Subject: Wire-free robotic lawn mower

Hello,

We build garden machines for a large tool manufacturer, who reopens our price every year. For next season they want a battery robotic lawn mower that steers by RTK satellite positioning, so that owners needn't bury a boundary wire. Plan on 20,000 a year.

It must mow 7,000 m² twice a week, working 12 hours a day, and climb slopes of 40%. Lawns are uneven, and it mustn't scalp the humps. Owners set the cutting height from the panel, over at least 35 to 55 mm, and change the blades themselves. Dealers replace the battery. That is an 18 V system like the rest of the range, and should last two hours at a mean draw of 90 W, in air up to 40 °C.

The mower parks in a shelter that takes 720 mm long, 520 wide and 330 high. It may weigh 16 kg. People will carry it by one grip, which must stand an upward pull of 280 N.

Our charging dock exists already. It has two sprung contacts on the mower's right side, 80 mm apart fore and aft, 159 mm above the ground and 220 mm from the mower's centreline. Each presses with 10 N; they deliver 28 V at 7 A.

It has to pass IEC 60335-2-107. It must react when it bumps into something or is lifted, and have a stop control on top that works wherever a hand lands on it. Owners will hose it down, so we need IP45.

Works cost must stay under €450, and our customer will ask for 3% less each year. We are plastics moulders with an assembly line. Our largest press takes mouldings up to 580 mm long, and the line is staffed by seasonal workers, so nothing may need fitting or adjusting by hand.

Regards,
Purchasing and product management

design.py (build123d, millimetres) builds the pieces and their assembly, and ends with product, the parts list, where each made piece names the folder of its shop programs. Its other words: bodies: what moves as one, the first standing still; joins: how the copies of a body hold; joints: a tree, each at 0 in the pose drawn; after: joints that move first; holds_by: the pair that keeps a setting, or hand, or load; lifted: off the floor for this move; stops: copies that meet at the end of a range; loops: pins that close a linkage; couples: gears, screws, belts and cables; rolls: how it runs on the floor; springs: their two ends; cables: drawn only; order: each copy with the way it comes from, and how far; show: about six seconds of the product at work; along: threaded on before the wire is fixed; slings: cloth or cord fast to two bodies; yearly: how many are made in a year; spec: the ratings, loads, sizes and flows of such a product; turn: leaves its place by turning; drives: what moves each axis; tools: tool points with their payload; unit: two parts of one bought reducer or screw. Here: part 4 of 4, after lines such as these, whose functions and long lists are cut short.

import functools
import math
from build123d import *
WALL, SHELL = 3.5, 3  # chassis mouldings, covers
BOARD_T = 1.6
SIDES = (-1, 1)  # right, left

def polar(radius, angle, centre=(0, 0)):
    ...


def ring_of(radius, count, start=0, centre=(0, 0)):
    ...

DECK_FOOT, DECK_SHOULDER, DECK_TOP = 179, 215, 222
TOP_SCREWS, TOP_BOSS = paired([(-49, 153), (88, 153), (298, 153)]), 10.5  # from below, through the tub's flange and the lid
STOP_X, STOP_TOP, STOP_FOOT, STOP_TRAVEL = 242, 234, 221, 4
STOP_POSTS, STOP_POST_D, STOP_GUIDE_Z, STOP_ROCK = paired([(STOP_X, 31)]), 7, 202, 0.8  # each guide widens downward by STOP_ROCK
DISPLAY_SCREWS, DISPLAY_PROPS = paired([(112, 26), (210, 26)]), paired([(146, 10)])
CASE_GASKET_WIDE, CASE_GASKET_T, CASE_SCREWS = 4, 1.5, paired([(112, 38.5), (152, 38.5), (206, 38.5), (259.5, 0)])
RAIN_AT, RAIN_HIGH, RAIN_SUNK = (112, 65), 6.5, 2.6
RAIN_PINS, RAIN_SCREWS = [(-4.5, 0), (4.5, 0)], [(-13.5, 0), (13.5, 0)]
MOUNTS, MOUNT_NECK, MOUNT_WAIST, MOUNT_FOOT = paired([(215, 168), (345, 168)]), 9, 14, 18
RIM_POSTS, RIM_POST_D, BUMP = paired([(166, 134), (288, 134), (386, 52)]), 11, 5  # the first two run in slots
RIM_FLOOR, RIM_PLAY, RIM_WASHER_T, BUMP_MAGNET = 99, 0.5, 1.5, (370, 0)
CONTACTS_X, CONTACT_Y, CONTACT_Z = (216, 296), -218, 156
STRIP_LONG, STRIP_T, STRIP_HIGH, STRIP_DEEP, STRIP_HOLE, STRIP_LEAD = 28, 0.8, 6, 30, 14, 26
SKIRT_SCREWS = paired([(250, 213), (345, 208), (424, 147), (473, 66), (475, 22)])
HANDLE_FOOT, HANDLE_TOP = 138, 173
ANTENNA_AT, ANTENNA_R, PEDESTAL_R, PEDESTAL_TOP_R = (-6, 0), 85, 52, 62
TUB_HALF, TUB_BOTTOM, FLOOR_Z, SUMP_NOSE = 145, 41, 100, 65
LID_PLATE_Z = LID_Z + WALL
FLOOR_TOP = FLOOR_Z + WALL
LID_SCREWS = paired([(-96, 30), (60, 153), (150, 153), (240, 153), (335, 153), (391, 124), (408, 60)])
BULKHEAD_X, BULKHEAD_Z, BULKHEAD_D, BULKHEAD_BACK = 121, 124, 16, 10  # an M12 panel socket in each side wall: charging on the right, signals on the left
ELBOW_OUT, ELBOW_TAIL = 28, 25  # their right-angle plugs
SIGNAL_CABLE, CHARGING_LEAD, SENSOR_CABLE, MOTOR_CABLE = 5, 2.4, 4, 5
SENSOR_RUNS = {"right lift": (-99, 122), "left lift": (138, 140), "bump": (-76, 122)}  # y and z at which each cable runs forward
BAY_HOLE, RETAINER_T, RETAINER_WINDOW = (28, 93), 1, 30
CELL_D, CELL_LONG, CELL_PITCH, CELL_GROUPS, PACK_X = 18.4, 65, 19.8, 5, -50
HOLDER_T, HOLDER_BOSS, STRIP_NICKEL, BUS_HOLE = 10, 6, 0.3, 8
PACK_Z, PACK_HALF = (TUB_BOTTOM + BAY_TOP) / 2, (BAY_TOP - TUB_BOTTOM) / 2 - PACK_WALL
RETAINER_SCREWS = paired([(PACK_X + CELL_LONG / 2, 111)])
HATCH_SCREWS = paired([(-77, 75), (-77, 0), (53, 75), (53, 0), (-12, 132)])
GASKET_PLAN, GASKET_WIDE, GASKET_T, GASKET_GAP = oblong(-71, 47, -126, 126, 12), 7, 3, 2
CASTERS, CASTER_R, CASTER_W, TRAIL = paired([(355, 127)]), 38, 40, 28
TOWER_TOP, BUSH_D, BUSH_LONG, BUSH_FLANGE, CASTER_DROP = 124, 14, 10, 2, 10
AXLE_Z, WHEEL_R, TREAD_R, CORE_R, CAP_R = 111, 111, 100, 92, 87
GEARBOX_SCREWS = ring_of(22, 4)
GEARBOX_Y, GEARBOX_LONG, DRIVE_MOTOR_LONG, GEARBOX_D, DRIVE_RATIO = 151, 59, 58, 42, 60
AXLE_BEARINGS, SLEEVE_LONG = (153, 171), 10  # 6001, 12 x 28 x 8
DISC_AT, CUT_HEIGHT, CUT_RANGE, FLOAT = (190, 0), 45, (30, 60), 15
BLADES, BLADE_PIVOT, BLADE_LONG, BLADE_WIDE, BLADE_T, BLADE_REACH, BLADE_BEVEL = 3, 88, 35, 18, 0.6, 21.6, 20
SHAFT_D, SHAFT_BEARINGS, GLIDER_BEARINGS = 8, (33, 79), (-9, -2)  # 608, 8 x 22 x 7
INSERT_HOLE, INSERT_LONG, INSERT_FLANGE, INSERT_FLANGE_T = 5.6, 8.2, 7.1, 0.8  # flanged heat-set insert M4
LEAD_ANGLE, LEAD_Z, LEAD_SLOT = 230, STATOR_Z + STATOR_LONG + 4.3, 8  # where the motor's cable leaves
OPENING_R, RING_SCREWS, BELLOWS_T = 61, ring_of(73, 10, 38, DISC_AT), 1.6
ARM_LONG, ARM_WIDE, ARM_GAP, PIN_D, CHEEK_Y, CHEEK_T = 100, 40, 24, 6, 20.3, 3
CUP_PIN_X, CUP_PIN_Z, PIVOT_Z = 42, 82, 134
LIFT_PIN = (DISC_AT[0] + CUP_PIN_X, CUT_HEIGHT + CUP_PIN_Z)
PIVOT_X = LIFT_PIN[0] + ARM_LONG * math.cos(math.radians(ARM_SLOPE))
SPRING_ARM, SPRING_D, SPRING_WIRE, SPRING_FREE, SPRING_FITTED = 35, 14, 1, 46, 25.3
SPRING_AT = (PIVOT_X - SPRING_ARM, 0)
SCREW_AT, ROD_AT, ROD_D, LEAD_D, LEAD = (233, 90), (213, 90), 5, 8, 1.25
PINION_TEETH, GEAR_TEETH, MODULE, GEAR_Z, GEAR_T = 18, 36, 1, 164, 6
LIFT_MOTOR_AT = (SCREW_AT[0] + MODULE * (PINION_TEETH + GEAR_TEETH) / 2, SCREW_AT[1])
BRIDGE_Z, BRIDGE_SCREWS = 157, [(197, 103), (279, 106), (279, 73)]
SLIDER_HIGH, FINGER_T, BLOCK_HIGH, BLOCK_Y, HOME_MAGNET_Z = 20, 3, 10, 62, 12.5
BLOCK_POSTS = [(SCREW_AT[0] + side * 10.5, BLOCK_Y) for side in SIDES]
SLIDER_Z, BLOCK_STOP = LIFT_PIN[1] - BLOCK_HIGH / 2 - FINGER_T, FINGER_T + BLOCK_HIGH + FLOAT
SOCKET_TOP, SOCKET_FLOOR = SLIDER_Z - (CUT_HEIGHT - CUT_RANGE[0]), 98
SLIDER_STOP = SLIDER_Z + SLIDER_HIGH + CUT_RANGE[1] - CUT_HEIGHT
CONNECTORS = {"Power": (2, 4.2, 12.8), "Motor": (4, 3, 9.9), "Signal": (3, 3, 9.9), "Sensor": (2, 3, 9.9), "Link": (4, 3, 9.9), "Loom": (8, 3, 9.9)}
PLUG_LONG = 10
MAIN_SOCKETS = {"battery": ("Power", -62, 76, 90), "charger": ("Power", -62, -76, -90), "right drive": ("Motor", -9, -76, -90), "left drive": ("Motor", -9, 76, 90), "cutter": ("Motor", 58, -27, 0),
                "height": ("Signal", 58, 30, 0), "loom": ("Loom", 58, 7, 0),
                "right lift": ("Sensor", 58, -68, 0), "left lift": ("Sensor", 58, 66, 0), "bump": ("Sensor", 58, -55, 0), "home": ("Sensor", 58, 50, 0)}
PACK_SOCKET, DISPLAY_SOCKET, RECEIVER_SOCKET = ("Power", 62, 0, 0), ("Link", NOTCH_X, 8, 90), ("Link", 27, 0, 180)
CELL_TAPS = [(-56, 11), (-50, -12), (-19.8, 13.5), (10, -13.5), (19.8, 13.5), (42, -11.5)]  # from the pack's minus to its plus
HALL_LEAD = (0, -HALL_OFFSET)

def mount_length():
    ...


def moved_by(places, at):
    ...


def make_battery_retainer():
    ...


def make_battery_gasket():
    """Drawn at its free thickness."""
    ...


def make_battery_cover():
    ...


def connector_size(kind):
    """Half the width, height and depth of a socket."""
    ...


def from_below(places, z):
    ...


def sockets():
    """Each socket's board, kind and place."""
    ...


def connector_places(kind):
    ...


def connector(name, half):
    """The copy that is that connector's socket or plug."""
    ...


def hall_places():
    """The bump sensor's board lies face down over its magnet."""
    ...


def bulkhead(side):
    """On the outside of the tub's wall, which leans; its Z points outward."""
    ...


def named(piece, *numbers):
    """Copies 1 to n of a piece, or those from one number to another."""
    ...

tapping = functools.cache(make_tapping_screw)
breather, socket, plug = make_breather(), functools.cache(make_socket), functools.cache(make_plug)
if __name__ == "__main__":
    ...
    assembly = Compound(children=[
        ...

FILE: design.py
        Pos(0, 0, TUB_BOTTOM - RETAINER_T) * make_battery_retainer(),  # Battery retainer-1
        Pos(0, 0, TUB_BOTTOM - GASKET_GAP - 0.5) * make_battery_gasket(),  # Battery gasket-1
        Pos() * make_battery_cover(),  # Battery cover-1
        *[at * tapping(3.5, 10) for at in from_below(RETAINER_SCREWS, TUB_BOTTOM - RETAINER_T)],  # Retainer screw
        *[at * tapping(3.5, 13) for at in from_below(HATCH_SCREWS, TUB_BOTTOM - GASKET_GAP - SHELL)],  # Battery cover screw

        *[at * socket("Power") for at in connector_places("Power")],  # Power socket
        *[at * plug("Power") for at in connector_places("Power")],  # Power plug
        *[at * socket("Motor") for at in connector_places("Motor")],  # Motor socket
        *[at * plug("Motor") for at in connector_places("Motor")],  # Motor plug
        *[at * socket("Signal") for at in connector_places("Signal")],  # Signal socket
        *[at * plug("Signal") for at in connector_places("Signal")],  # Signal plug
        *[at * socket("Sensor") for at in connector_places("Sensor")],  # Sensor socket
        *[at * plug("Sensor") for at in connector_places("Sensor")],  # Sensor plug
        *[at * socket("Link") for at in connector_places("Link")],  # Link socket
        *[at * plug("Link") for at in connector_places("Link")],  # Link plug
        *[at * socket("Loom") for at in connector_places("Loom")],  # Loom socket
        *[at * plug("Loom") for at in connector_places("Loom")],  # Loom plug
    ])


# ---------------------------------------------------------------- Product

BLACK, GREY, RED, WHITE = "#2a2a2c plastic", "#37373a plastic", "#d21f2b plastic", "white plastic"
UP, DOWN, AHEAD, ASTERN, LEFT, RIGHT = [0, 0, 1], [0, 0, -1], [1, 0, 0], [-1, 0, 0], [0, 1, 0], [0, -1, 0]
HANDS = [("right", 1, -1), ("left", 2, 1)]  # name, number of the copy, side
GEARMOTOR = "brushless motor 18 V 35 W with three Hall sensors and three-stage planetary gearbox 60:1"
CUTTER_MOTOR = "frameless brushless motor 60 x 30, 18 V 95 W, 3000 rpm, with three Hall sensors"
HEIGHT_MOTOR = "DC motor 18 V 3 W with 25 mm spur gearbox and encoder, 190 rpm"


def made(name, material, finish, **more):
    return {name: {"folder": name.lower().replace(" ", "_"), "material": material, "finish": finish, **more}}


def bought(names, what, **more):
    return {name: {"bought": what, **more} for name in names.split(", ")}


def thread(male, d, pitch, at, z0, z1):
    return {"male": male, "d": d, "pitch": pitch, "from": [*at, z0], "to": [*at, z1]}


def put(copies, way=None, travel=40, **more):
    return {"put": [copies] if isinstance(copies, str) else copies, **({"from": way, "travel": travel} if way else {}), **more}


def group(name, *steps):
    return {"group": name, "steps": list(steps)}


def bearing(kind, k):
    return [f"{kind} bearing inner-{k}", f"{kind} bearing outer-{k}"]


def drive_steps(hand, n, side):
    out, back = [0, side, 0], [0, -side, 0]
    return [group(f"{hand} drive", put(f"Axle housing-{n}"), put(bearing("Axle", 2 * n - 1), back), put(f"Axle sleeve-{2 * n - 1}", out), put(bearing("Axle", 2 * n), out),
                  put(f"Axle-{n}", back, 90), put(f"Axle O-ring-{n}", out, 55), put(f"Axle sleeve-{2 * n}", out, 55), put(f"Axle seal-{n}", out, 55),
                  put([f"{part}-{n}" for part in ("Gearbox case", "Gearbox carrier", "Drive stator", "Drive rotor")], back),
                  put(named("Sealing washer", 4 * n - 3, 4 * n), out, 80), put(named("Gearbox screw", 4 * n - 3, 4 * n), out, 80), put(f"Housing O-ring-{n}", back, 130)),
            put(f"@{hand} drive", out, 140), put(named("Housing screw", 4 * n - 3, 4 * n), out, 80)]


def caster_steps(hand, n, _):
    pin = lambda k: put(f"Cross pin-{4 * (n - 1) + k}", AHEAD, 25)
    return [group(f"{hand} caster wheel", put(f"Caster half-{2 * n - 1}"), put(f"Caster half-{2 * n}", LEFT), put(bearing("Caster", 2 * n - 1), RIGHT), put(bearing("Caster", 2 * n), LEFT)),
            group(f"{hand} caster", put(f"Caster stem-{n}"), pin(3), put(f"Caster washer-{2 * n - 1}", RIGHT, 60), put(f"@{hand} caster wheel", RIGHT, 60), put(f"Caster washer-{2 * n}", RIGHT), pin(4),
                  pin(2), put(f"Stem washer-{2 * n}", UP, 60), put(f"Lift magnet-{n}", UP)),
            put(f"@{hand} caster", DOWN, 110), put(f"Stem washer-{2 * n - 1}", UP), put(f"Cross pin-{4 * n - 3}", path=[[-20, 0, 0], [0, 0, 40]]), put(f"Stem boot-{n}", UP, 50)]


def wheel_steps(hand, n, side):
    out = [0, side, 0]
    return [group(f"{hand} wheel", put(f"Wheel hub-{n}"), put(f"Wheel core-{n}", out), put(f"Tyre-{n}", in_place="poured")),  # each is moulded over the one before
            put(f"@{hand} wheel", out, 70), put(f"Wheel washer-{n}", out), put(f"Wheel nut-{n}", out), put(f"Wheel cap-{n}", out)]


def along_bulkhead(side, way=1):
    return [way * v for v in Plane(bulkhead(side)).z_dir]


def bulkhead_steps(name, n, side):
    return [group(f"{name} socket", put(f"{name} socket-1"), put(f"Bulkhead O-ring-{n}", along_bulkhead(side, -1))), put(f"@{name} socket", along_bulkhead(side)),
            put(f"Bulkhead nut-{n}", along_bulkhead(side, -1))]


def pin_steps(pin, clip, long):
    return [put(pin, path=[[0, -long, 0], [0, 0, 70]]), put(f"Circlip-{clip}", UP, 60)]


def plug_step(name):
    place = sockets()[name][2]
    return put(connector(name, "plug"), [round(v) for v in Plane(place).x_dir], 9)


def hinge(name, on, moves, at, axis, **more):
    return {"name": name, "type": "hinge", "on": on, "moves": moves, "at": list(at), "axis": axis, **more}


def cable(d, corners, colour="black", bodies=("chassis", "chassis"), change=0):
    """A cable along straight runs, with bends of over three diameters at its corners; from corner number change on it lies on the second body."""
    points, through = [Vector(c) for c in corners], []
    for k, p in enumerate(points):
        body = bodies[k >= change]
        a, b = (p - points[k - 1]).normalized() if k else None, (points[k + 1] - p).normalized() if k + 1 < len(points) else None
        run = 3.2 * d * math.tan(math.radians(a.get_angle(b)) / 2) if a and b else 0
        through += [[body, [round(v, 2) for v in p + way * side * run], [round(v, 3) for v in way]] for side, way in ((-1, a), (1, b)) if way]
    return {"d": d, "finish": f"{colour} rubber", "through": through}


def off_plug(name, straight):
    """The back of that plug, and a point that far behind it."""
    _, kind, place = sockets()[name]
    return [(place * Pos(PLUG_LONG + run, 0, connector_size(kind)[1] / 2)).position for run in (0, straight)]


def onto_sensor(k, straight):
    """A point that far off the pads of Hall board number k, and the pads; only the home sensor's lead is on the side of the parts."""
    return [(hall_places()[k] * Pos(*HALL_LEAD, BOARD_T + run if k == 3 else -run)).position for run in (straight, 0)]


def sensor_cable(name, start, *onward):
    """From its plug to its run through the forks, which begins at x = start, and onward."""
    y, z = SENSOR_RUNS[name]
    return cable(SENSOR_CABLE, [*off_plug(name, 14), (start, y, z), (290, y, z), *onward], "grey")


def lift_cable(hand, n, side):
    return sensor_cable(f"{hand} lift", 125, (318, side * 84, 122), (345, side * 84, 122), *onto_sensor(n - 1, 8))


def drive_cable(hand, _, side):
    tail = GEARBOX_Y - GEARBOX_LONG - DRIVE_MOTOR_LONG
    return cable(MOTOR_CABLE, [*off_plug(f"{hand} drive", 17), (-31, side * 103, AXLE_Z), (-31, side * 15, AXLE_Z), (4, side * 15, AXLE_Z), (4, side * tail, AXLE_Z)])


def into_bulkhead(side, straight, aside=0):
    """A point that far inside a bulkhead socket, and its back."""
    return [(bulkhead(side) * Pos(aside, 0, -BULKHEAD_BACK - run)).position for run in (straight, 0)]


def off_elbow(side, straight, out=0, up=0):
    """The tail of a bulkhead's plug, and a point that far ahead of it."""
    return [(bulkhead(side) * Pos(ELBOW_TAIL + run, -side * up, ELBOW_OUT + out)).position for run in (0, straight)]


def charging_lead(x, side):
    """From a strip along the inside of the holder to the plug."""
    y, high = CONTACT_Y - STRIP_T + STRIP_LEAD, CONTACT_Z + 8
    tail, ahead = off_elbow(-1, 12, -2 * side)
    return cable(CHARGING_LEAD, [(x, y, CONTACT_Z), (x, y, high), (x - 14, side * 2 - 181.5, high), (178, side * 2 - 181.5, high), (ahead.X, ahead.Y, 146), ahead, tail])


def charger_lead(side, colour):
    """From the main board to the bulkhead socket."""
    plug = [p + Vector(side * 2.1, 0, 0) for p in off_plug("charger", 24 - side * 2.1)]
    return cable(CHARGING_LEAD, [*plug, (60, plug[1].Y, plug[1].Z), *into_bulkhead(-1, 24.5 + side * 2.1, side * 2.1)], colour)


def top_cable(straight, out, *onward):
    """From the left bulkhead's plug up and over the lid's edge."""
    tail, ahead = off_elbow(1, straight, out)
    return cable(SIGNAL_CABLE, [tail, ahead, (ahead.X, ahead.Y, LID_PLATE_Z + 6.5), *onward])


def rain_lead(at, side):
    tail, ahead = off_elbow(1, 7 + 1.5 * side, -side, 4.5)
    return cable(1.2, [tail, ahead, (ahead.X, ahead.Y, 160), (at[0] + 10, 140, 160), (at[0], 100, 180), (*at, 180), (*at, DECK_TOP + RAIN_HIGH - 9.5)], "white")


def cell_tap(k):
    """From a bus plate to the protection board; those from the rear lie in the valleys between the cells."""
    (y, up), board, d = CELL_TAPS[k], PACK_X + CELL_LONG + HOLDER_BOSS, 2.6 if k in (0, CELL_GROUPS) else 1.2
    colour, z = {0: "black", CELL_GROUPS: "red"}.get(k, "white"), PACK_Z + up
    if k == CELL_GROUPS:
        return cable(d, [(PACK_X + CELL_LONG + 1.6, y + 32, z), (PACK_X + CELL_LONG + 1.6, y + 20, z), (board - 1.3, y, z)], colour)
    if k % 2:
        return cable(d, [(PACK_X + CELL_LONG + STRIP_NICKEL, y, z), (board, y, z)], colour)
    valley, start, rear, top = CELL_PITCH * round(y / CELL_PITCH), {0: -5, 2: 0, 4: 8}[k], PACK_X - STRIP_NICKEL - d / 2, PACK_Z + PACK_HALF - 0.1 - d / 2
    return cable(d, [(rear, valley + start, PACK_Z + 4), (rear - 2.8 - d, valley, top), (PACK_X + CELL_LONG + 1, valley, top), (board - d / 2, y, z + 1)], colour)


HEIGHT_RANGE = [h - CUT_HEIGHT for h in CUT_RANGE]

product = {
    "name": "RTK robotic lawn mower",
    "yearly": 20000,
    "pieces": {
        **made("Tub", "PP-GF30", BLACK), **made("Lid", "PP-GF30", BLACK), **made("Lid seal", "foam", "black foam"),
        **made("Bumper rim", "PP", GREY), **made("Skirt", "PP", RED), **made("Handle", "PP-GF30", GREY), **made("Right guard", "PP-GF30", GREY), **made("Left guard", "PP-GF30", GREY),
        **made("Console", "ASA", GREY), **made("Front cover", "ASA", WHITE), **made("Rear deck", "ASA", RED),
        **made("Right shoulder", "ASA", GREY), **made("Left shoulder", "ASA", GREY), **made("Right fender", "PP", GREY), **made("Left fender", "PP", GREY),
        **made("Keypad", "PET", BLACK), **made("Key mat", "silicone", "grey rubber"), **made("Display window", "PC", "clear"), **made("Stop button", "ASA", "#ee3440 plastic"), **made("Stop spring", "stainless steel 304", "stainless steel"),
        **made("Rain sensor", "ASA", GREY), **made("Contact holder", "ASA", RED), **made("Charging strip", "brass C260", "nickel"),
        **made("Mount post", "rubber EPDM", "black rubber"), **made("Display cover", "ASA", BLACK), **made("Display gasket", "foam", "black foam"),
        **made("Pedestal", "ASA", BLACK), **made("Antenna base", "ASA", WHITE), **made("Antenna dome", "ASA", WHITE),
        **made("Wheel hub", "sintered stainless steel", "stainless steel"), **made("Wheel core", "PA6-GF30", BLACK), **made("Tyre", "rubber EPDM", "#d21f2b rubber"), **made("Wheel cap", "PP", GREY), **made("Axle housing", "PA6-GF30", BLACK),
        **made("Axle", "stainless steel 303", "stainless steel"), **made("Axle sleeve", "stainless steel 303", "stainless steel"),
        **made("Caster stem", "stainless steel 304", "stainless steel"), **made("Caster half", "PP", BLACK), **made("Caster bush", "acetal (POM)", WHITE), **made("Stem boot", "rubber EPDM", "black rubber"),
        **made("Motor cup", "aluminium A380", "aluminium"), **made("Motor cap", "aluminium A380", "aluminium"), **made("Cutter shaft", "stainless steel 303", "stainless steel"),
        **made("Shaft sleeve", "stainless steel 303", "stainless steel"), **made("Cutter hub", "aluminium 6061-T6", "aluminium"),
        **made("Blade disc", "PA6-GF30", BLACK), **made("Blade", "stainless steel 420", "stainless steel"),
        **made("Blade screw", "bolt steel 23MnB4", "zinc steel"), **made("Glider hub", "PA6-GF30", BLACK), **made("Gliding disc", "aluminium 5052-H32", "aluminium"),
        **made("Blade guard", "aluminium 5052-H32", "black paint"), **made("Bellows", "rubber EPDM", "black rubber"), **made("Clamp ring", "PA6-GF30", BLACK),
        **made("Lift arm", "PA6-GF30", BLACK), **made("Lift pin", "cold-heading steel C10C", "zinc steel"), **made("Arm pin", "cold-heading steel C10C", "zinc steel"),
        **made("Pivot bracket", "galvanised steel DX51D", "zinc steel"), **made("Deck spring", "stainless steel 304", "stainless steel"),
        **made("Height slider", "acetal (POM)", WHITE, threads=[thread(False, LEAD_D, LEAD, SCREW_AT, 0, SLIDER_HIGH)]),
        **made("Lead screw", "stainless steel 303", "stainless steel", threads=[thread(True, LEAD_D, LEAD, (0, 0), SOCKET_TOP + 0.2, SLIDER_STOP - 0.2)]),
        **made("Float block", "PA6", WHITE), **made("Height bridge", "PA6-GF30", BLACK), **made("Height gear", "acetal (POM)", WHITE), **made("Height pinion", "PA6", WHITE),
        **made("Cell holder", "PC-ABS V0", BLACK), **made("Long bus", "steel DC01", "nickel"), **made("Short bus", "steel DC01", "nickel"),
        **made("Upper pack case", "PC-ABS V0", BLACK), **made("Lower pack case", "PC-ABS V0", BLACK),
        **made("Battery retainer", "galvanised steel DX51D", "zinc steel"), **made("Battery gasket", "foam", "black foam"), **made("Battery cover", "PP", BLACK),
        **{k: v for name in ("Main", "Display", "Receiver", "Hall", "Protection") for k, v in made(f"{name} board", "FR4", "green").items()},

        **bought("Drive stator", GEARMOTOR, material="steel", finish="zinc steel", grams=370), **bought("Drive rotor", GEARMOTOR, material="steel", finish="blackened steel", grams=85),
        **bought("Gearbox case", GEARMOTOR, material="steel", finish="steel", grams=290, threads=[thread(False, 4, 0.7, at, GEARBOX_Y, GEARBOX_Y - 8) for at in GEARBOX_SCREWS]),
        **bought("Gearbox carrier", GEARMOTOR, material="steel", finish="steel", grams=170),
        **bought("Cutter stator", CUTTER_MOTOR, material="steel", finish="copper", grams=420), **bought("Cutter rotor", CUTTER_MOTOR, material="steel", finish="blackened steel", grams=130),
        **bought("Height motor", HEIGHT_MOTOR, material="steel", finish="zinc steel", grams=95, threads=[thread(False, 3, 0.5, (0, side * 8.5), 0, -5) for side in SIDES]),
        **bought("Height motor shaft", HEIGHT_MOTOR, material="steel", finish="steel", grams=3),
        **bought("Axle bearing inner, Axle bearing outer", "ball bearing 6001-2RS", material="bearing steel 100Cr6", finish="steel"),
        **bought("Cutter bearing inner, Cutter bearing outer", "ball bearing 608-2RS", material="bearing steel 100Cr6", finish="steel"),
        **bought("Caster bearing inner, Caster bearing outer", "ball bearing 6900-2RS", material="bearing steel 100Cr6", finish="steel"),
        **bought("Axle seal", "shaft seal 16 x 28 x 7 NBR", material="rubber NBR", finish="black rubber", grams=5), **bought("Cutter seal", "shaft seal 12 x 22 x 5 NBR", material="rubber NBR", finish="black rubber", grams=3),
        **bought("Housing O-ring", "ORING 55x1.5"), **bought("Bulkhead O-ring", "ORING 17x1.5"), **bought("Base O-ring", "ORING 118x1.5"), **bought("Dome O-ring", "ORING 158x3"),
        **bought("Axle O-ring", "ORING 12x1"), **bought("Shaft O-ring", "ORING 8x1"), **bought("Sealing washer", "bonded seal M4, 4.1 x 7.2 x 1", material="stainless steel 304", finish="stainless steel", grams=0.2),
        **bought("Cell", "lithium-ion cell 18650, 3.6 V 3.5 Ah", material="steel", finish="blue plastic", grams=48),
        **{k: v for name, what in (("Antenna", "16 mm, moulded on its cable"), ("Display", "to slide in, moulded on its cable"), ("Motor", "to slide in, moulded on its cable"))
           for k, v in bought(f"{name} grommet", f"cable grommet {what}", material="rubber EPDM", finish="black rubber", grams=2).items()},
        **{k: v for name, what in (("Charging", "L-coded, 4 poles, 16 A"), ("Top", "A-coded, 17 poles, 1.5 A")) for k, v in {
            **bought(f"{name} socket", f"M12 panel socket with leads, {what}, IP67", material="brass C360", finish="nickel", grams=22,
                     threads=[thread(True, BULKHEAD_D, 1.5, (0, 0), 0, -BULKHEAD_BACK), thread(True, 12, 1, (0, 0), 3.5, 13)]),
            **bought(f"{name} plug", f"M12 right-angle plug moulded on its cables, {what}, IP67", material="PA6", finish=BLACK, grams=16, threads=[thread(False, 12, 1, (0, 0), 5, 13)])}.items()},
        **bought("Bulkhead nut", "lock nut M16 x 1.5, 3 thick", material="brass C360", finish="nickel", grams=3, threads=[thread(False, BULKHEAD_D, 1.5, (0, 0), 0, 3)]),
        **bought("Breather", "snap-in breather with PTFE membrane", material="PA6", finish=BLACK, grams=1),
        **bought("Wheel brush", "strip brush 36 mm, PA bristle", material="PA6", finish=BLACK, grams=6), **bought("Light pipe", "light pipe 3 x 15", material="PC", finish="clear", grams=0.2),
        **bought("Display", "graphic LCD module 128 x 64 with backlight, 3.3 V", material="glass", finish="#e6eaee plastic", grams=22),
        **bought("Patch antenna", "active stacked GNSS patch antenna 56 x 56, L1 and L2, with SAW filters and a 28 dB amplifier fed through its pin", material="ceramic", finish="#d8cfb8 plastic", grams=130),
        **{k: v for kind, (poles, pitch, _) in CONNECTORS.items() for half, what in (("socket", "right-angle header"), ("plug", "latching crimp housing"))
           for k, v in bought(f"{kind} {half}", f"{what}, {2 * poles} poles at {pitch} mm", material="PA6", finish=WHITE if kind == "Power" else BLACK, grams=2).items()},
        **bought("Stop magnet, Home magnet", "MAGNET 6x3"), **bought("Bump magnet, Lift magnet", "MAGNET 8x4"), **bought("Rain electrode", "ISO2338 3x10", material="stainless steel 304"), **bought("Guide rod", "ISO2338 5x60"),
        **bought("Cross pin", "spring pin ISO 8752 3 x 16, stainless", material="stainless steel 304", finish="stainless steel", grams=0.6),
        **bought("Hub key", "parallel key DIN 6885 A 2 x 2 x 12", material="steel", finish="steel", grams=0.4), **bought("Circlip", "DIN6799 5"),
        **bought("Blade insert", "flanged heat-set insert M4 x 8.2 for a 5.6 hole", material="brass C360", finish="brass", grams=1.1, threads=[thread(False, 4, 0.7, (0, 0), 0, INSERT_LONG)]),
        **bought("Stem washer", "ISO7089 M10"), **bought("Float washer, Disc washer", "ISO7089 M4"), **bought("Wheel washer", "ISO7089 M8"), **bought("Wheel nut", "ISO7040 M8"),
        **bought("Shaft washer, Stop washer", "washer DIN 9021 M4, stainless", material="stainless steel 304", finish="stainless steel", grams=0.8),
        **bought("Rim washer", "penny washer 5.3 x 30 x 1.5, stainless", material="stainless steel 304", finish="stainless steel", grams=8),
        **bought("Caster washer", "shim ring DIN 988 10 x 16 x 1, stainless", material="stainless steel 304", finish="stainless steel", grams=1),
        # These four and the blade screws carry a locking patch on their threads; all screws outside the tub are stainless or plated
        **bought("Gearbox screw", "ISO4762 M4x14"), **bought("Disc screw", "ISO4762 M4x10"), **bought("Shaft screw", "ISO7380 M4x10"), **bought("Height motor screw", "ISO7045 M3x8"),
        **bought("Top screw", "TAPPING 4.2x25"), **bought("Handle screw, Lid screw, Brush screw", "TAPPING 4.2x19"), **bought("Rim screw, Pedestal screw, Housing screw, Bracket screw, Shoulder screw", "TAPPING 4.2x13"),
        **bought("Skirt screw, Guard screw, Holder screw, Deck screw, Fender screw, Motor cap screw, Ring screw, Battery cover screw", "TAPPING 3.5x13"),
        **bought("Cover screw, Base screw, Blade guard screw, Stop screw, Float screw, Strip screw, Glider screw, Retainer screw", "TAPPING 3.5x10"),
        **bought("Display cover screw", "TAPPING 2.9x13"), **bought("Display screw, Bridge screw, Main board screw", "TAPPING 2.9x9.5"), **bought("Rain screw, Receiver screw, Hall screw, Protection screw", "TAPPING 2.9x8"),
    },
    "bodies": {
        "chassis": ["Tub-1"],
        "bumper": ["Bumper rim-1", "Skirt-1", "Bump magnet-1", *named("Skirt screw", len(SKIRT_SCREWS))],
        "stop button": ["Stop button-1", *named("Stop magnet", 2), *named("Stop washer", 2), *named("Stop screw", 2)],
        **{f"{hand} wheel": [*(f"{piece}-{n}" for piece in ("Wheel hub", "Wheel core", "Tyre", "Wheel cap", "Wheel washer", "Wheel nut", "Axle", "Axle O-ring", "Gearbox carrier")),
                             *named("Axle sleeve", 2 * n - 1, 2 * n), *named("Axle bearing inner", 2 * n - 1, 2 * n)] for hand, n, _ in HANDS},
        **{f"{hand} rotor": [f"Drive rotor-{n}"] for hand, n, _ in HANDS},
        **{f"{hand} caster": [f"Caster stem-{n}", f"Lift magnet-{n}", f"Stem washer-{2 * n}", *named("Caster washer", 2 * n - 1, 2 * n), *named("Caster bearing inner", 2 * n - 1, 2 * n),
                              *named("Cross pin", 4 * n - 3, 4 * n)] for hand, n, _ in HANDS},
        **{f"{hand} caster wheel": named("Caster half", 2 * n - 1, 2 * n) + named("Caster bearing outer", 2 * n - 1, 2 * n) for hand, n, _ in HANDS},
        "lower arm": ["Lift arm-1", "Lift pin-1", "Circlip-1"],
        "upper arm": ["Lift arm-2"],
        "cutter head": ["Motor cup-1", "Motor cap-1", "Cutter stator-1", "Cutter seal-1", "Motor grommet-1", "Blade guard-1", "Arm pin-1", "Circlip-2", *named("Cutter bearing outer", 2), *named("Blade guard screw", 4), *named("Motor cap screw", 3)],
        "blade disc": ["Cutter shaft-1", "Cutter rotor-1", "Shaft sleeve-1", "Shaft O-ring-1", "Hub key-1", "Cutter hub-1", "Blade disc-1", "Shaft washer-1", "Shaft screw-1", *named("Cutter bearing inner", 4), *named("Disc screw", 3),
                       *named("Disc washer", 3), *named("Blade screw", BLADES), *named("Blade insert", BLADES)],
        **{f"blade {k}": [f"Blade-{k}"] for k in range(1, BLADES + 1)},
        "gliding disc": ["Glider hub-1", "Gliding disc-1", *named("Cutter bearing outer", 3, 4), *named("Glider screw", 3)],
        "height slider": ["Height slider-1", "Home magnet-1", *named("Float washer", 2), *named("Float screw", 2)],
        "float block": ["Float block-1"],
        "lead screw": ["Lead screw-1", "Height gear-1"],
        "height pinion": ["Height pinion-1", "Height motor shaft-1"],
    },
    "joins": [
        ["Keypad-1", "Console-1", "glue"], ["Display window-1", "Console-1", "glue"], ["Display-1", "Display board-1", "solder"],
        ["Patch antenna-1", "Receiver board-1", "glue"],  # its feed pin is soldered too
        *([magnet, "Stop button-1", "glue"] for magnet in named("Stop magnet", 2)), ["Bump magnet-1", "Bumper rim-1", "press"], ["Home magnet-1", "Height slider-1", "press"], ["Breather-1", "Lid-1", "snap"], ["Breather-2", "Display cover-1", "snap"],
        ["Antenna dome-1", "Antenna base-1", "snap"], ["Dome O-ring-1", "Antenna base-1", "press"],
        ["Guide rod-1", "Tub-1", "press"], ["Height gear-1", "Lead screw-1", "press"], ["Height pinion-1", "Height motor shaft-1", "press"],
        ["Cutter rotor-1", "Cutter shaft-1", "glue"], ["Cutter stator-1", "Motor cup-1", "glue"], ["Cutter seal-1", "Motor cup-1", "press"],
        *([pipe, "Antenna dome-1", "glue"] for pipe in named("Light pipe", 3)), *([pin, "Rain sensor-1", "glue"] for pin in named("Rain electrode", 2)),
        ["Antenna grommet-1", "Pedestal-1", "snap"], ["Display gasket-1", "Display cover-1", "glue"], ["Upper pack case-1", "Lower pack case-1", "weld"],
        *([boot, "Tub-1", "press"] for boot in named("Stem boot", 2)),
        *([insert, "Blade disc-1", "press"] for insert in named("Blade insert", BLADES)),  # knurled, and melted in
        *(join for name, (board, _, _) in sockets().items() for join in ([connector(name, "socket"), board, "solder"], [connector(name, "plug"), connector(name, "socket"), "snap"])),
        *([f"Cutter bearing outer-{k}", seat, "press"] for k, seat in enumerate(("Motor cup-1", "Motor cap-1", "Glider hub-1", "Glider hub-1"), 1)),
        *([f"Axle bearing outer-{k}", f"Axle housing-{(k + 1) // 2}", "press"] for k in range(1, 5)),
        *([f"Caster bearing outer-{k}", f"Caster half-{k}", "press"] for k in range(1, 5)),
        *([mount, end, "snap"] for mount in named("Mount post", 4) for end in ("Tub-1", "Bumper rim-1")), *([bush, "Tub-1", "press"] for bush in named("Caster bush", 4)),
        *(join for _, n, _ in HANDS for join in (
            [f"Wheel core-{n}", f"Wheel hub-{n}", "overmould"], [f"Tyre-{n}", f"Wheel core-{n}", "overmould"], [f"Wheel cap-{n}", f"Wheel core-{n}", "snap"], [f"Axle seal-{n}", f"Axle housing-{n}", "press"],
            [f"Caster half-{2 * n - 1}", f"Caster half-{2 * n}", "weld"], [f"Lift magnet-{n}", f"Caster stem-{n}", "glue"],
            *([pin, f"Caster stem-{n}", "press"] for pin in named("Cross pin", 4 * n - 3, 4 * n)))),
        *([cell, holder, "glue"] for cell in named("Cell", 4 * CELL_GROUPS) for holder in named("Cell holder", 2)),
        *([cell, bus, "weld"] for bus, first, last in (("Long bus-1", 1, 8), ("Long bus-2", 9, 16), ("Short bus-1", 17, 20), ("Long bus-3", 13, 20), ("Long bus-4", 5, 12), ("Short bus-2", 1, 4))
          for cell in named("Cell", first, last)),
    ],
    "joints": [
        *(hinge(f"{hand} wheel", "chassis", f"{hand} wheel", (0, side * AXLE_BEARINGS[1], AXLE_Z), LEFT) for hand, _, side in HANDS),
        *(hinge(f"{hand} rotor", "chassis", f"{hand} rotor", (0, side * (GEARBOX_Y - GEARBOX_LONG), AXLE_Z), LEFT) for hand, _, side in HANDS),
        *({"name": f"{hand} caster", "type": "turn-slide", "on": "chassis", "moves": f"{hand} caster", "at": [*CASTERS[n - 1], FLOOR_Z + BUSH_LONG], "axis": UP,
           "range": {"slide": [-CASTER_DROP, 0], "turn": [-180, 180]}, "lifted": True, "holds_by": "load"} for hand, n, _ in HANDS),
        *(hinge(f"{hand} caster wheel", f"{hand} caster", f"{hand} caster wheel", (CASTERS[n - 1][0] - TRAIL, CASTERS[n - 1][1], CASTER_R), LEFT) for hand, n, _ in HANDS),
        {"name": "cutting height", "type": "slide", "on": "chassis", "moves": "height slider", "at": [*ROD_AT, SLIDER_Z], "axis": UP, "range": HEIGHT_RANGE, "after": {"deck float": 0}},
        hinge("lead screw", "chassis", "lead screw", (*SCREW_AT, BRIDGE_Z), UP),
        hinge("height motor", "chassis", "height pinion", (*LIFT_MOTOR_AT, BRIDGE_Z), UP),
        {"name": "deck float", "type": "slide", "on": "height slider", "moves": "float block", "at": [*BLOCK_POSTS[0], LIFT_PIN[1]], "axis": UP, "range": [0, FLOAT],
         "after": {"cutting height": 0}, "holds_by": "load"},
        # Slider and float let the arms swing 9 degrees down and 17 up, and no further
        hinge("lower arm", "chassis", "lower arm", (PIVOT_X, 0, PIVOT_Z), LEFT),
        hinge("upper arm", "chassis", "upper arm", (PIVOT_X, 0, PIVOT_Z + ARM_GAP), LEFT),
        hinge("cutter head", "lower arm", "cutter head", (LIFT_PIN[0], 0, LIFT_PIN[1]), RIGHT),
        hinge("blade disc", "cutter head", "blade disc", (*DISC_AT, CUT_HEIGHT + SHAFT_BEARINGS[0]), UP),
        *(hinge(f"blade {k + 1}", "blade disc", f"blade {k + 1}", (*at, CUT_HEIGHT), UP) for k, at in enumerate(ring_of(BLADE_PIVOT, BLADES, 0, DISC_AT))),
        hinge("gliding disc", "blade disc", "gliding disc", (*DISC_AT, CUT_HEIGHT + GLIDER_BEARINGS[1]), UP),
        {"name": "bump", "type": "turn-slide", "on": "chassis", "moves": "bumper", "at": [RIM_POSTS[0][0], 0, RIM_FLOOR - WALL / 2], "axis": AHEAD, "about": UP,
         "range": {"slide": [-BUMP, BUMP], "turn": [side * math.degrees(BUMP / math.dist(RIM_POSTS[-1], (RIM_POSTS[0][0], 0))) for side in SIDES]}},
        {"name": "stop button", "type": "slide", "on": "chassis", "moves": "stop button", "at": [*STOP_POSTS[0], STOP_GUIDE_Z + 5], "axis": UP, "range": [-STOP_TRAVEL, 0]},
    ],
    "stops": [{"joint": "stop button", "at": -STOP_TRAVEL, "between": ["Stop button-1", "Console-1"]}, {"joint": "stop button", "at": 0, "between": ["Stop washer-1", "Console-1"]},
              {"joint": "cutting height", "at": HEIGHT_RANGE[0], "between": ["Height slider-1", "Tub-1"]}, {"joint": "cutting height", "at": HEIGHT_RANGE[1], "between": ["Height slider-1", "Height bridge-1"]},
              {"joint": "deck float", "at": 0, "between": ["Float block-1", "Height slider-1"]}, {"joint": "deck float", "at": FLOAT, "between": ["Float block-1", "Float washer-1"]}],
    "loops": [{"between": ["upper arm", "cutter head"], "at": [LIFT_PIN[0], 0, LIFT_PIN[1] + ARM_GAP], "axis": LEFT},
              {"type": "slot", "between": ["float block", "lower arm"], "at": [LIFT_PIN[0], BLOCK_Y, LIFT_PIN[1]], "axis": LEFT, "along": AHEAD}],
    "couples": [
        *({"follows": f"{hand} rotor", "drive": f"{hand} wheel", "ratio": DRIVE_RATIO, "between": [f"Drive rotor-{n}", f"Gearbox carrier-{n}"], "unit": True} for hand, n, _ in HANDS),
        {"follows": "lead screw", "drive": "cutting height", "ratio": -360 / LEAD, "between": ["Lead screw-1", "Height slider-1"]},
        {"follows": "height motor", "drive": "lead screw", "ratio": -GEAR_TEETH / PINION_TEETH, "between": ["Height pinion-1", "Height gear-1"]},
    ],
    "springs": [
        {"copy": "Deck spring-1", "from": ["chassis", [*SPRING_AT, FLOOR_TOP]], "to": ["lower arm", [*SPRING_AT, FLOOR_TOP + SPRING_FITTED]]},
        *({"copy": f"Stop spring-{k}", "from": ["chassis", [*at, STOP_FOOT - STOP_TRAVEL]], "to": ["stop button", [*at, STOP_TOP - SHELL]]} for k, at in enumerate(STOP_POSTS, 1)),
        *({"copy": f"Mount post-{k}", "from": ["chassis", [*at, RIM_FLOOR + mount_length()]], "to": ["bumper", [*at, RIM_FLOOR]]} for k, at in enumerate(MOUNTS, 1)),
    ],
    "slings": [["Bellows-1", "chassis", "cutter head"]],
    "rolls": {"along": AHEAD, "wheels": [*([f"{hand} wheel", f"Tyre-{n}"] for hand, n, _ in HANDS), *([f"{hand} caster wheel", *named("Caster half", 2 * n - 1, 2 * n)] for hand, n, _ in HANDS)]},
    "drives": [
        *({"joint": f"{hand} wheel", "by": [f"Drive stator-{n}", f"Drive rotor-{n}"], "rated": 4.5, "peak": 9, "speed": 312} for hand, n, _ in HANDS),
        {"joint": "blade disc", "by": ["Cutter stator-1", "Cutter rotor-1"], "rated": 0.3, "peak": 0.45, "speed": 17400},
        {"joint": "cutting height", "by": ["Height motor-1", "Height motor shaft-1"], "rated": 100, "peak": 200, "speed": 2},
    ],
    "tools": [{"on": "Blade disc-1", "at": [*DISC_AT, CUT_HEIGHT], "payload_kg": 0}],
    # Rails
    #   Pack 18 V (21 V full), 20 A: five groups of cells, protection board with thermistor, battery cable, 20 A fuse on the main board. Every cable runs pin to pin.
    #   Motors 18 V, 16 A: from the pack through the stop relay, after a precharge through 47 ohm. Its coil needs both stop channels, the stop latch and the controller.
    #   Dock 28 V, 7 A: two charging strips, their leads, the right bulkhead, step-down charger on the main board; it also feeds the converters, so that a flat mower wakes.
    #   12 V, 0.2 A for the gate drivers; 5 V, 2 A for antenna and display; 3.3 V, 0.3 A for controller and Hall sensors: converters that the on/off key or the dock starts.
    # Loads
    #   Each wheel motor (4 A peak) and the cutter motor (8 A peak): a MOSFET bridge, which also brakes it; its cable holds three phases and three Hall sensors.
    #   Height motor and encoder: DRV8871, which limits it to 0.5 A, height cable. Lift, bump and home sensors: an analogue input and a three-core cable each.
    #   Stop button (two magnets over two linear Hall sensors: 13 mT released, 46 pressed; each channel runs only from 6 to 22), keys and display: display board, display cable.
    #   GNSS receiver, its antenna's amplifier and the modem: antenna cable. Rain sensor: two leads. These three share the left bulkhead and the loom to the main board.
    "cables": [
        cable(6, [*off_plug("pack", BAY_HOLE[1] - PACK_SOCKET[1] - PLUG_LONG), (*BAY_HOLE, 105), (42, 130, 142), *off_plug("battery", 44)[::-1]], "red"),
        *(drive_cable(*hand) for hand in HANDS),
        cable(MOTOR_CABLE, [*off_plug("cutter", 14), (112, -62, 140), *((*polar(r, LEAD_ANGLE, DISC_AT), CUT_HEIGHT + LEAD_Z) for r in (66, 21))], bodies=("chassis", "cutter head"), change=3),
        cable(3.5, [*off_plug("height", 16), (143, 129.5, 128), (LIFT_MOTOR_AT[0] - 25, 130.5, 122), (LIFT_MOTOR_AT[0], 128, 108.5), (LIFT_MOTOR_AT[0], LIFT_MOTOR_AT[1] + 10.5, 108.5)]),
        *(lift_cable(*hand) for hand in HANDS), sensor_cable("bump", 125, (358, -50, 126.5), *onto_sensor(2, 14.4)),
        cable(SENSOR_CABLE, [*off_plug("home", 14), (130, 121, 135.5), (200, 120, 125), *onto_sensor(3, 13)], "grey"),
        cable(7, [*off_plug("loom", 24), *into_bulkhead(1, 60)]),
        top_cable(25, 2.7, (152, 126, 161), (150, 100, 188), *off_plug("keys", 40)[::-1]),
        top_cable(17, -2.7, (128, 112, 161), (70, 104, 179.5), (ANTENNA_AT[0], 68, 179.5), (*ANTENNA_AT, 179.5), *off_plug("receiver", RECEIVER_SOCKET[1] - PLUG_LONG)[::-1]),
        *map(rain_lead, moved_by(RAIN_PINS, RAIN_AT), SIDES), *map(charging_lead, CONTACTS_X, SIDES), *map(charger_lead, SIDES, ("black", "red")),
        *map(cell_tap, range(CELL_GROUPS + 1)),
    ],

    "order": [
        put("Tub-1"), put(["Caster bush-1", "Caster bush-3"], DOWN, 80), put(["Caster bush-2", "Caster bush-4"], UP),
        *(step for hand in HANDS for step in drive_steps(*hand)),
        *(step for name, (_, n, side) in zip(("Charging", "Top"), HANDS) for step in bulkhead_steps(name, n, side)),
        group("bumper", put("Bumper rim-1"), put("Skirt-1", DOWN, 60), put(named("Skirt screw", 10), DOWN, 70), put("Bump magnet-1", UP)),
        put(named("Mount post", 4), DOWN, 120), put("@bumper", DOWN, 100), put(named("Rim washer", len(RIM_POSTS)), DOWN, 70), put(named("Rim screw", len(RIM_POSTS)), DOWN, 70),
        *(step for hand in HANDS for step in caster_steps(*hand)),
        put("Pivot bracket-1", UP, 60), put(named("Bracket screw", 4), UP, 70), put("Deck spring-1", UP, 70),
        group("spindle", put("Cutter shaft-1"), put("Cutter rotor-1", UP, 50)),
        group("motor cap", put("Motor cap-1"), put(bearing("Cutter", 2), DOWN)),
        group("cutter head", put("Motor cup-1"), put(bearing("Cutter", 1), UP, 90), put("Cutter stator-1", UP, 80), put("Motor grommet-1", UP), put("@spindle", UP, 130), put("@motor cap", UP, 50),
              put(named("Motor cap screw", 3), UP), put("Shaft O-ring-1", DOWN, 50), put("Shaft sleeve-1", DOWN, 50), put("Cutter seal-1", DOWN, 50)),
        put(named("Hall board", 4), UP, 70), put(named("Hall screw", 8), UP, 70), put("Guide rod-1", UP, 70),
        group("height drive", put("Height slider-1"), put("Home magnet-1", UP), put("Float block-1", UP), put(named("Float washer", 2), UP), put(named("Float screw", 2), UP),
              put("Lead screw-1", UP, 60)), put("@height drive", UP, 80),
        put("@cutter head", UP, 150), put("Lift arm-1", UP, 70), *pin_steps("Arm pin-2", 3, 55), *pin_steps("Lift pin-1", 1, 98), put("Lift arm-2", UP), *pin_steps("Arm pin-3", 4, 55), *pin_steps("Arm pin-1", 2, 55),
        group("bridge", put("Height bridge-1"), put(["Height motor-1", "Height motor shaft-1"], DOWN), put(named("Height motor screw", 2), UP), put("Height pinion-1", UP)),
        put("@bridge", UP, 80), put(named("Bridge screw", 3), UP), put("Height gear-1", UP),
        put("Bellows-1", DOWN, 90), put("Clamp ring-1", DOWN, 90), put(named("Ring screw", len(RING_SCREWS)), DOWN, 90), put("Blade guard-1", DOWN, 70), put(named("Blade guard screw", 4), DOWN, 70),
        group("main board", put("Main board-1"), put([connector(name, "socket") for name in MAIN_SOCKETS], UP)), put("@main board", UP), put(named("Main board screw", 6), UP),
        *map(plug_step, MAIN_SOCKETS),
        group("lid", put("Lid-1"), put("Lid seal-1", DOWN), put("Breather-1", UP)),
        put("@lid", UP, 60), put(named("Lid screw", len(LID_SCREWS)), UP, 60), put("Handle-1", UP, 60), put(named("Handle screw", 4), UP, 60),
        put(["Right guard-1", "Left guard-1"], DOWN, 90), put(named("Guard screw", 6), DOWN, 80), put(named("Wheel brush", 2), DOWN, 50), put(named("Brush screw", 6), DOWN, 50),
        group("rain sensor", put("Rain sensor-1"), put(named("Rain electrode", 2), UP)),
        group("rear deck", put("Rear deck-1"), put("@rain sensor", UP), put(named("Rain screw", 2), DOWN, 60)),
        group("stop button", put("Stop button-1"), put(named("Stop magnet", 2), DOWN)),
        group("display", put("Display board-1"), put("Display-1", UP), put(connector("keys", "socket"), DOWN), plug_step("keys")),
        group("display cover", put("Display cover-1"), put("Display gasket-1", UP), put("Breather-2", DOWN)),
        group("antenna base", put("Antenna base-1"), put("Base O-ring-1", DOWN), put("Dome O-ring-1", UP)),
        group("receiver", put("Receiver board-1"), put("Patch antenna-1", UP), put(connector("receiver", "socket"), DOWN), plug_step("receiver")),
        group("dome", put("Antenna dome-1"), put(named("Light pipe", 3), UP)),
        group("antenna", put("Pedestal-1"), put("Antenna grommet-1", UP, 80), put("@antenna base", UP), put(named("Base screw", 4), UP), put("@receiver", UP), put(named("Receiver screw", 3), UP), put("@dome", UP)),
        group("contacts", put("Contact holder-1"), put(named("Charging strip", 2), DOWN), put(named("Strip screw", 2), DOWN)),
        group("top", put("Console-1"), put("Display window-1", UP), put("Keypad-1", UP), put("Key mat-1", DOWN, 100), put(named("Stop spring", 2), UP), put("@stop button", UP),
              put(named("Stop washer", 2), DOWN, 80), put(named("Stop screw", 2), DOWN, 80), put("@display", DOWN, 100), put(named("Display screw", len(DISPLAY_SCREWS)), DOWN, 90),
              put("Display grommet-1", DOWN, 90), put("@display cover", DOWN, 90), put(named("Display cover screw", len(CASE_SCREWS)), DOWN, 90),
              put(["Right shoulder-1", "Left shoulder-1"], UP, 60), put(named("Shoulder screw", 6), DOWN, 70), put("@rear deck", UP, 70), put(named("Deck screw", 6), DOWN, 70),
              put(["Right fender-1", "Left fender-1"], UP, 70), put(named("Fender screw", 4), DOWN, 90), put("Front cover-1", UP, 110), put(named("Cover screw", 10), DOWN, 70),
              put("@contacts", DOWN, 50), put(named("Holder screw", 2), DOWN, 50), put("@antenna", UP, 60), put(named("Pedestal screw", 3), DOWN, 70)),
        put("@top", UP, 80), put(named("Top screw", len(TOP_SCREWS)), DOWN, 110), put("Charging plug-1", along_bulkhead(-1), 70), put("Top plug-1", along_bulkhead(1), 70),
        *(step for hand in HANDS for step in wheel_steps(*hand)),
        put("Hub key-1", path=[[2, 0, 0], [0, 0, -70]]), put("Cutter hub-1", DOWN, 70),
        group("blade disc", put("Blade disc-1"), put(named("Blade insert", BLADES), DOWN), put(named("Blade", BLADES), DOWN), put(named("Blade screw", BLADES), DOWN)),
        put("@blade disc", DOWN, 60), put(named("Disc washer", 3), DOWN, 60), put(named("Disc screw", 3), DOWN, 60),
        group("gliding disc", put("Glider hub-1"), put(bearing("Cutter", 4), DOWN), put(bearing("Cutter", 3), DOWN), put("Gliding disc-1", DOWN), put(named("Glider screw", 3), DOWN)),
        put("@gliding disc", DOWN, 60), put("Shaft washer-1", DOWN), put("Shaft screw-1", DOWN),
        group("pack", put("Cell holder-2"), put(named("Cell", 20), AHEAD), put("Cell holder-1", AHEAD), put(["Long bus-1", "Long bus-2", "Short bus-1"], AHEAD),
              put(["Long bus-3", "Long bus-4", "Short bus-2"], ASTERN), put("Protection board-1", AHEAD), put(named("Protection screw", 2), AHEAD),
              put(connector("pack", "socket"), AHEAD), put("Lower pack case-1", DOWN, 50), put("Upper pack case-1", UP, 50)),
        put("@pack", DOWN, 90), plug_step("pack"), put("Battery retainer-1", DOWN, 50), put(named("Retainer screw", 2), DOWN, 50), put("Battery gasket-1", DOWN, 50), put("Battery cover-1", DOWN, 50),
        put(named("Battery cover screw", len(HATCH_SCREWS)), DOWN, 50),
    ],
    "show": [
        {"move": {"cutting height": HEIGHT_RANGE[1], "deck float": 0}, "seconds": 1},
        {"move": {"cutting height": HEIGHT_RANGE[0] + 5, "deck float": 0, "blade disc": -720}, "seconds": 1.2},
        {"move": {"roll": 450, "blade disc": -2880, "gliding disc": 2000}, "seconds": 2.4, "steady": True},
        {"move": {"deck float": 10, "cutting height": HEIGHT_RANGE[0] + 5, "roll": 490, "blade disc": -3240}, "seconds": 0.3},
        {"move": {"deck float": 0, "cutting height": HEIGHT_RANGE[0] + 5, "roll": 530, "blade disc": -3600}, "seconds": 0.3},
        {"move": {"bump.slide": -BUMP, "blade disc": -3960}, "seconds": 0.3},
        {"move": {"roll": 380, "bump.slide": 0, "right caster.turn": 180, "left caster.turn": 180, "blade disc": -5040}, "seconds": 1},
        {"move": {"stop button": -STOP_TRAVEL}, "seconds": 0.4},
    ],
    "spec": {"size": [647, 470, 290], "grams": 14100, "volts": 18, "watts": 90, "ip": 45, "run_hours": 2, "loads": [{"on": "Handle-1", "newtons": 280, "way": UP, "at": [-144, 0, HANDLE_TOP - WALL]}]},
}
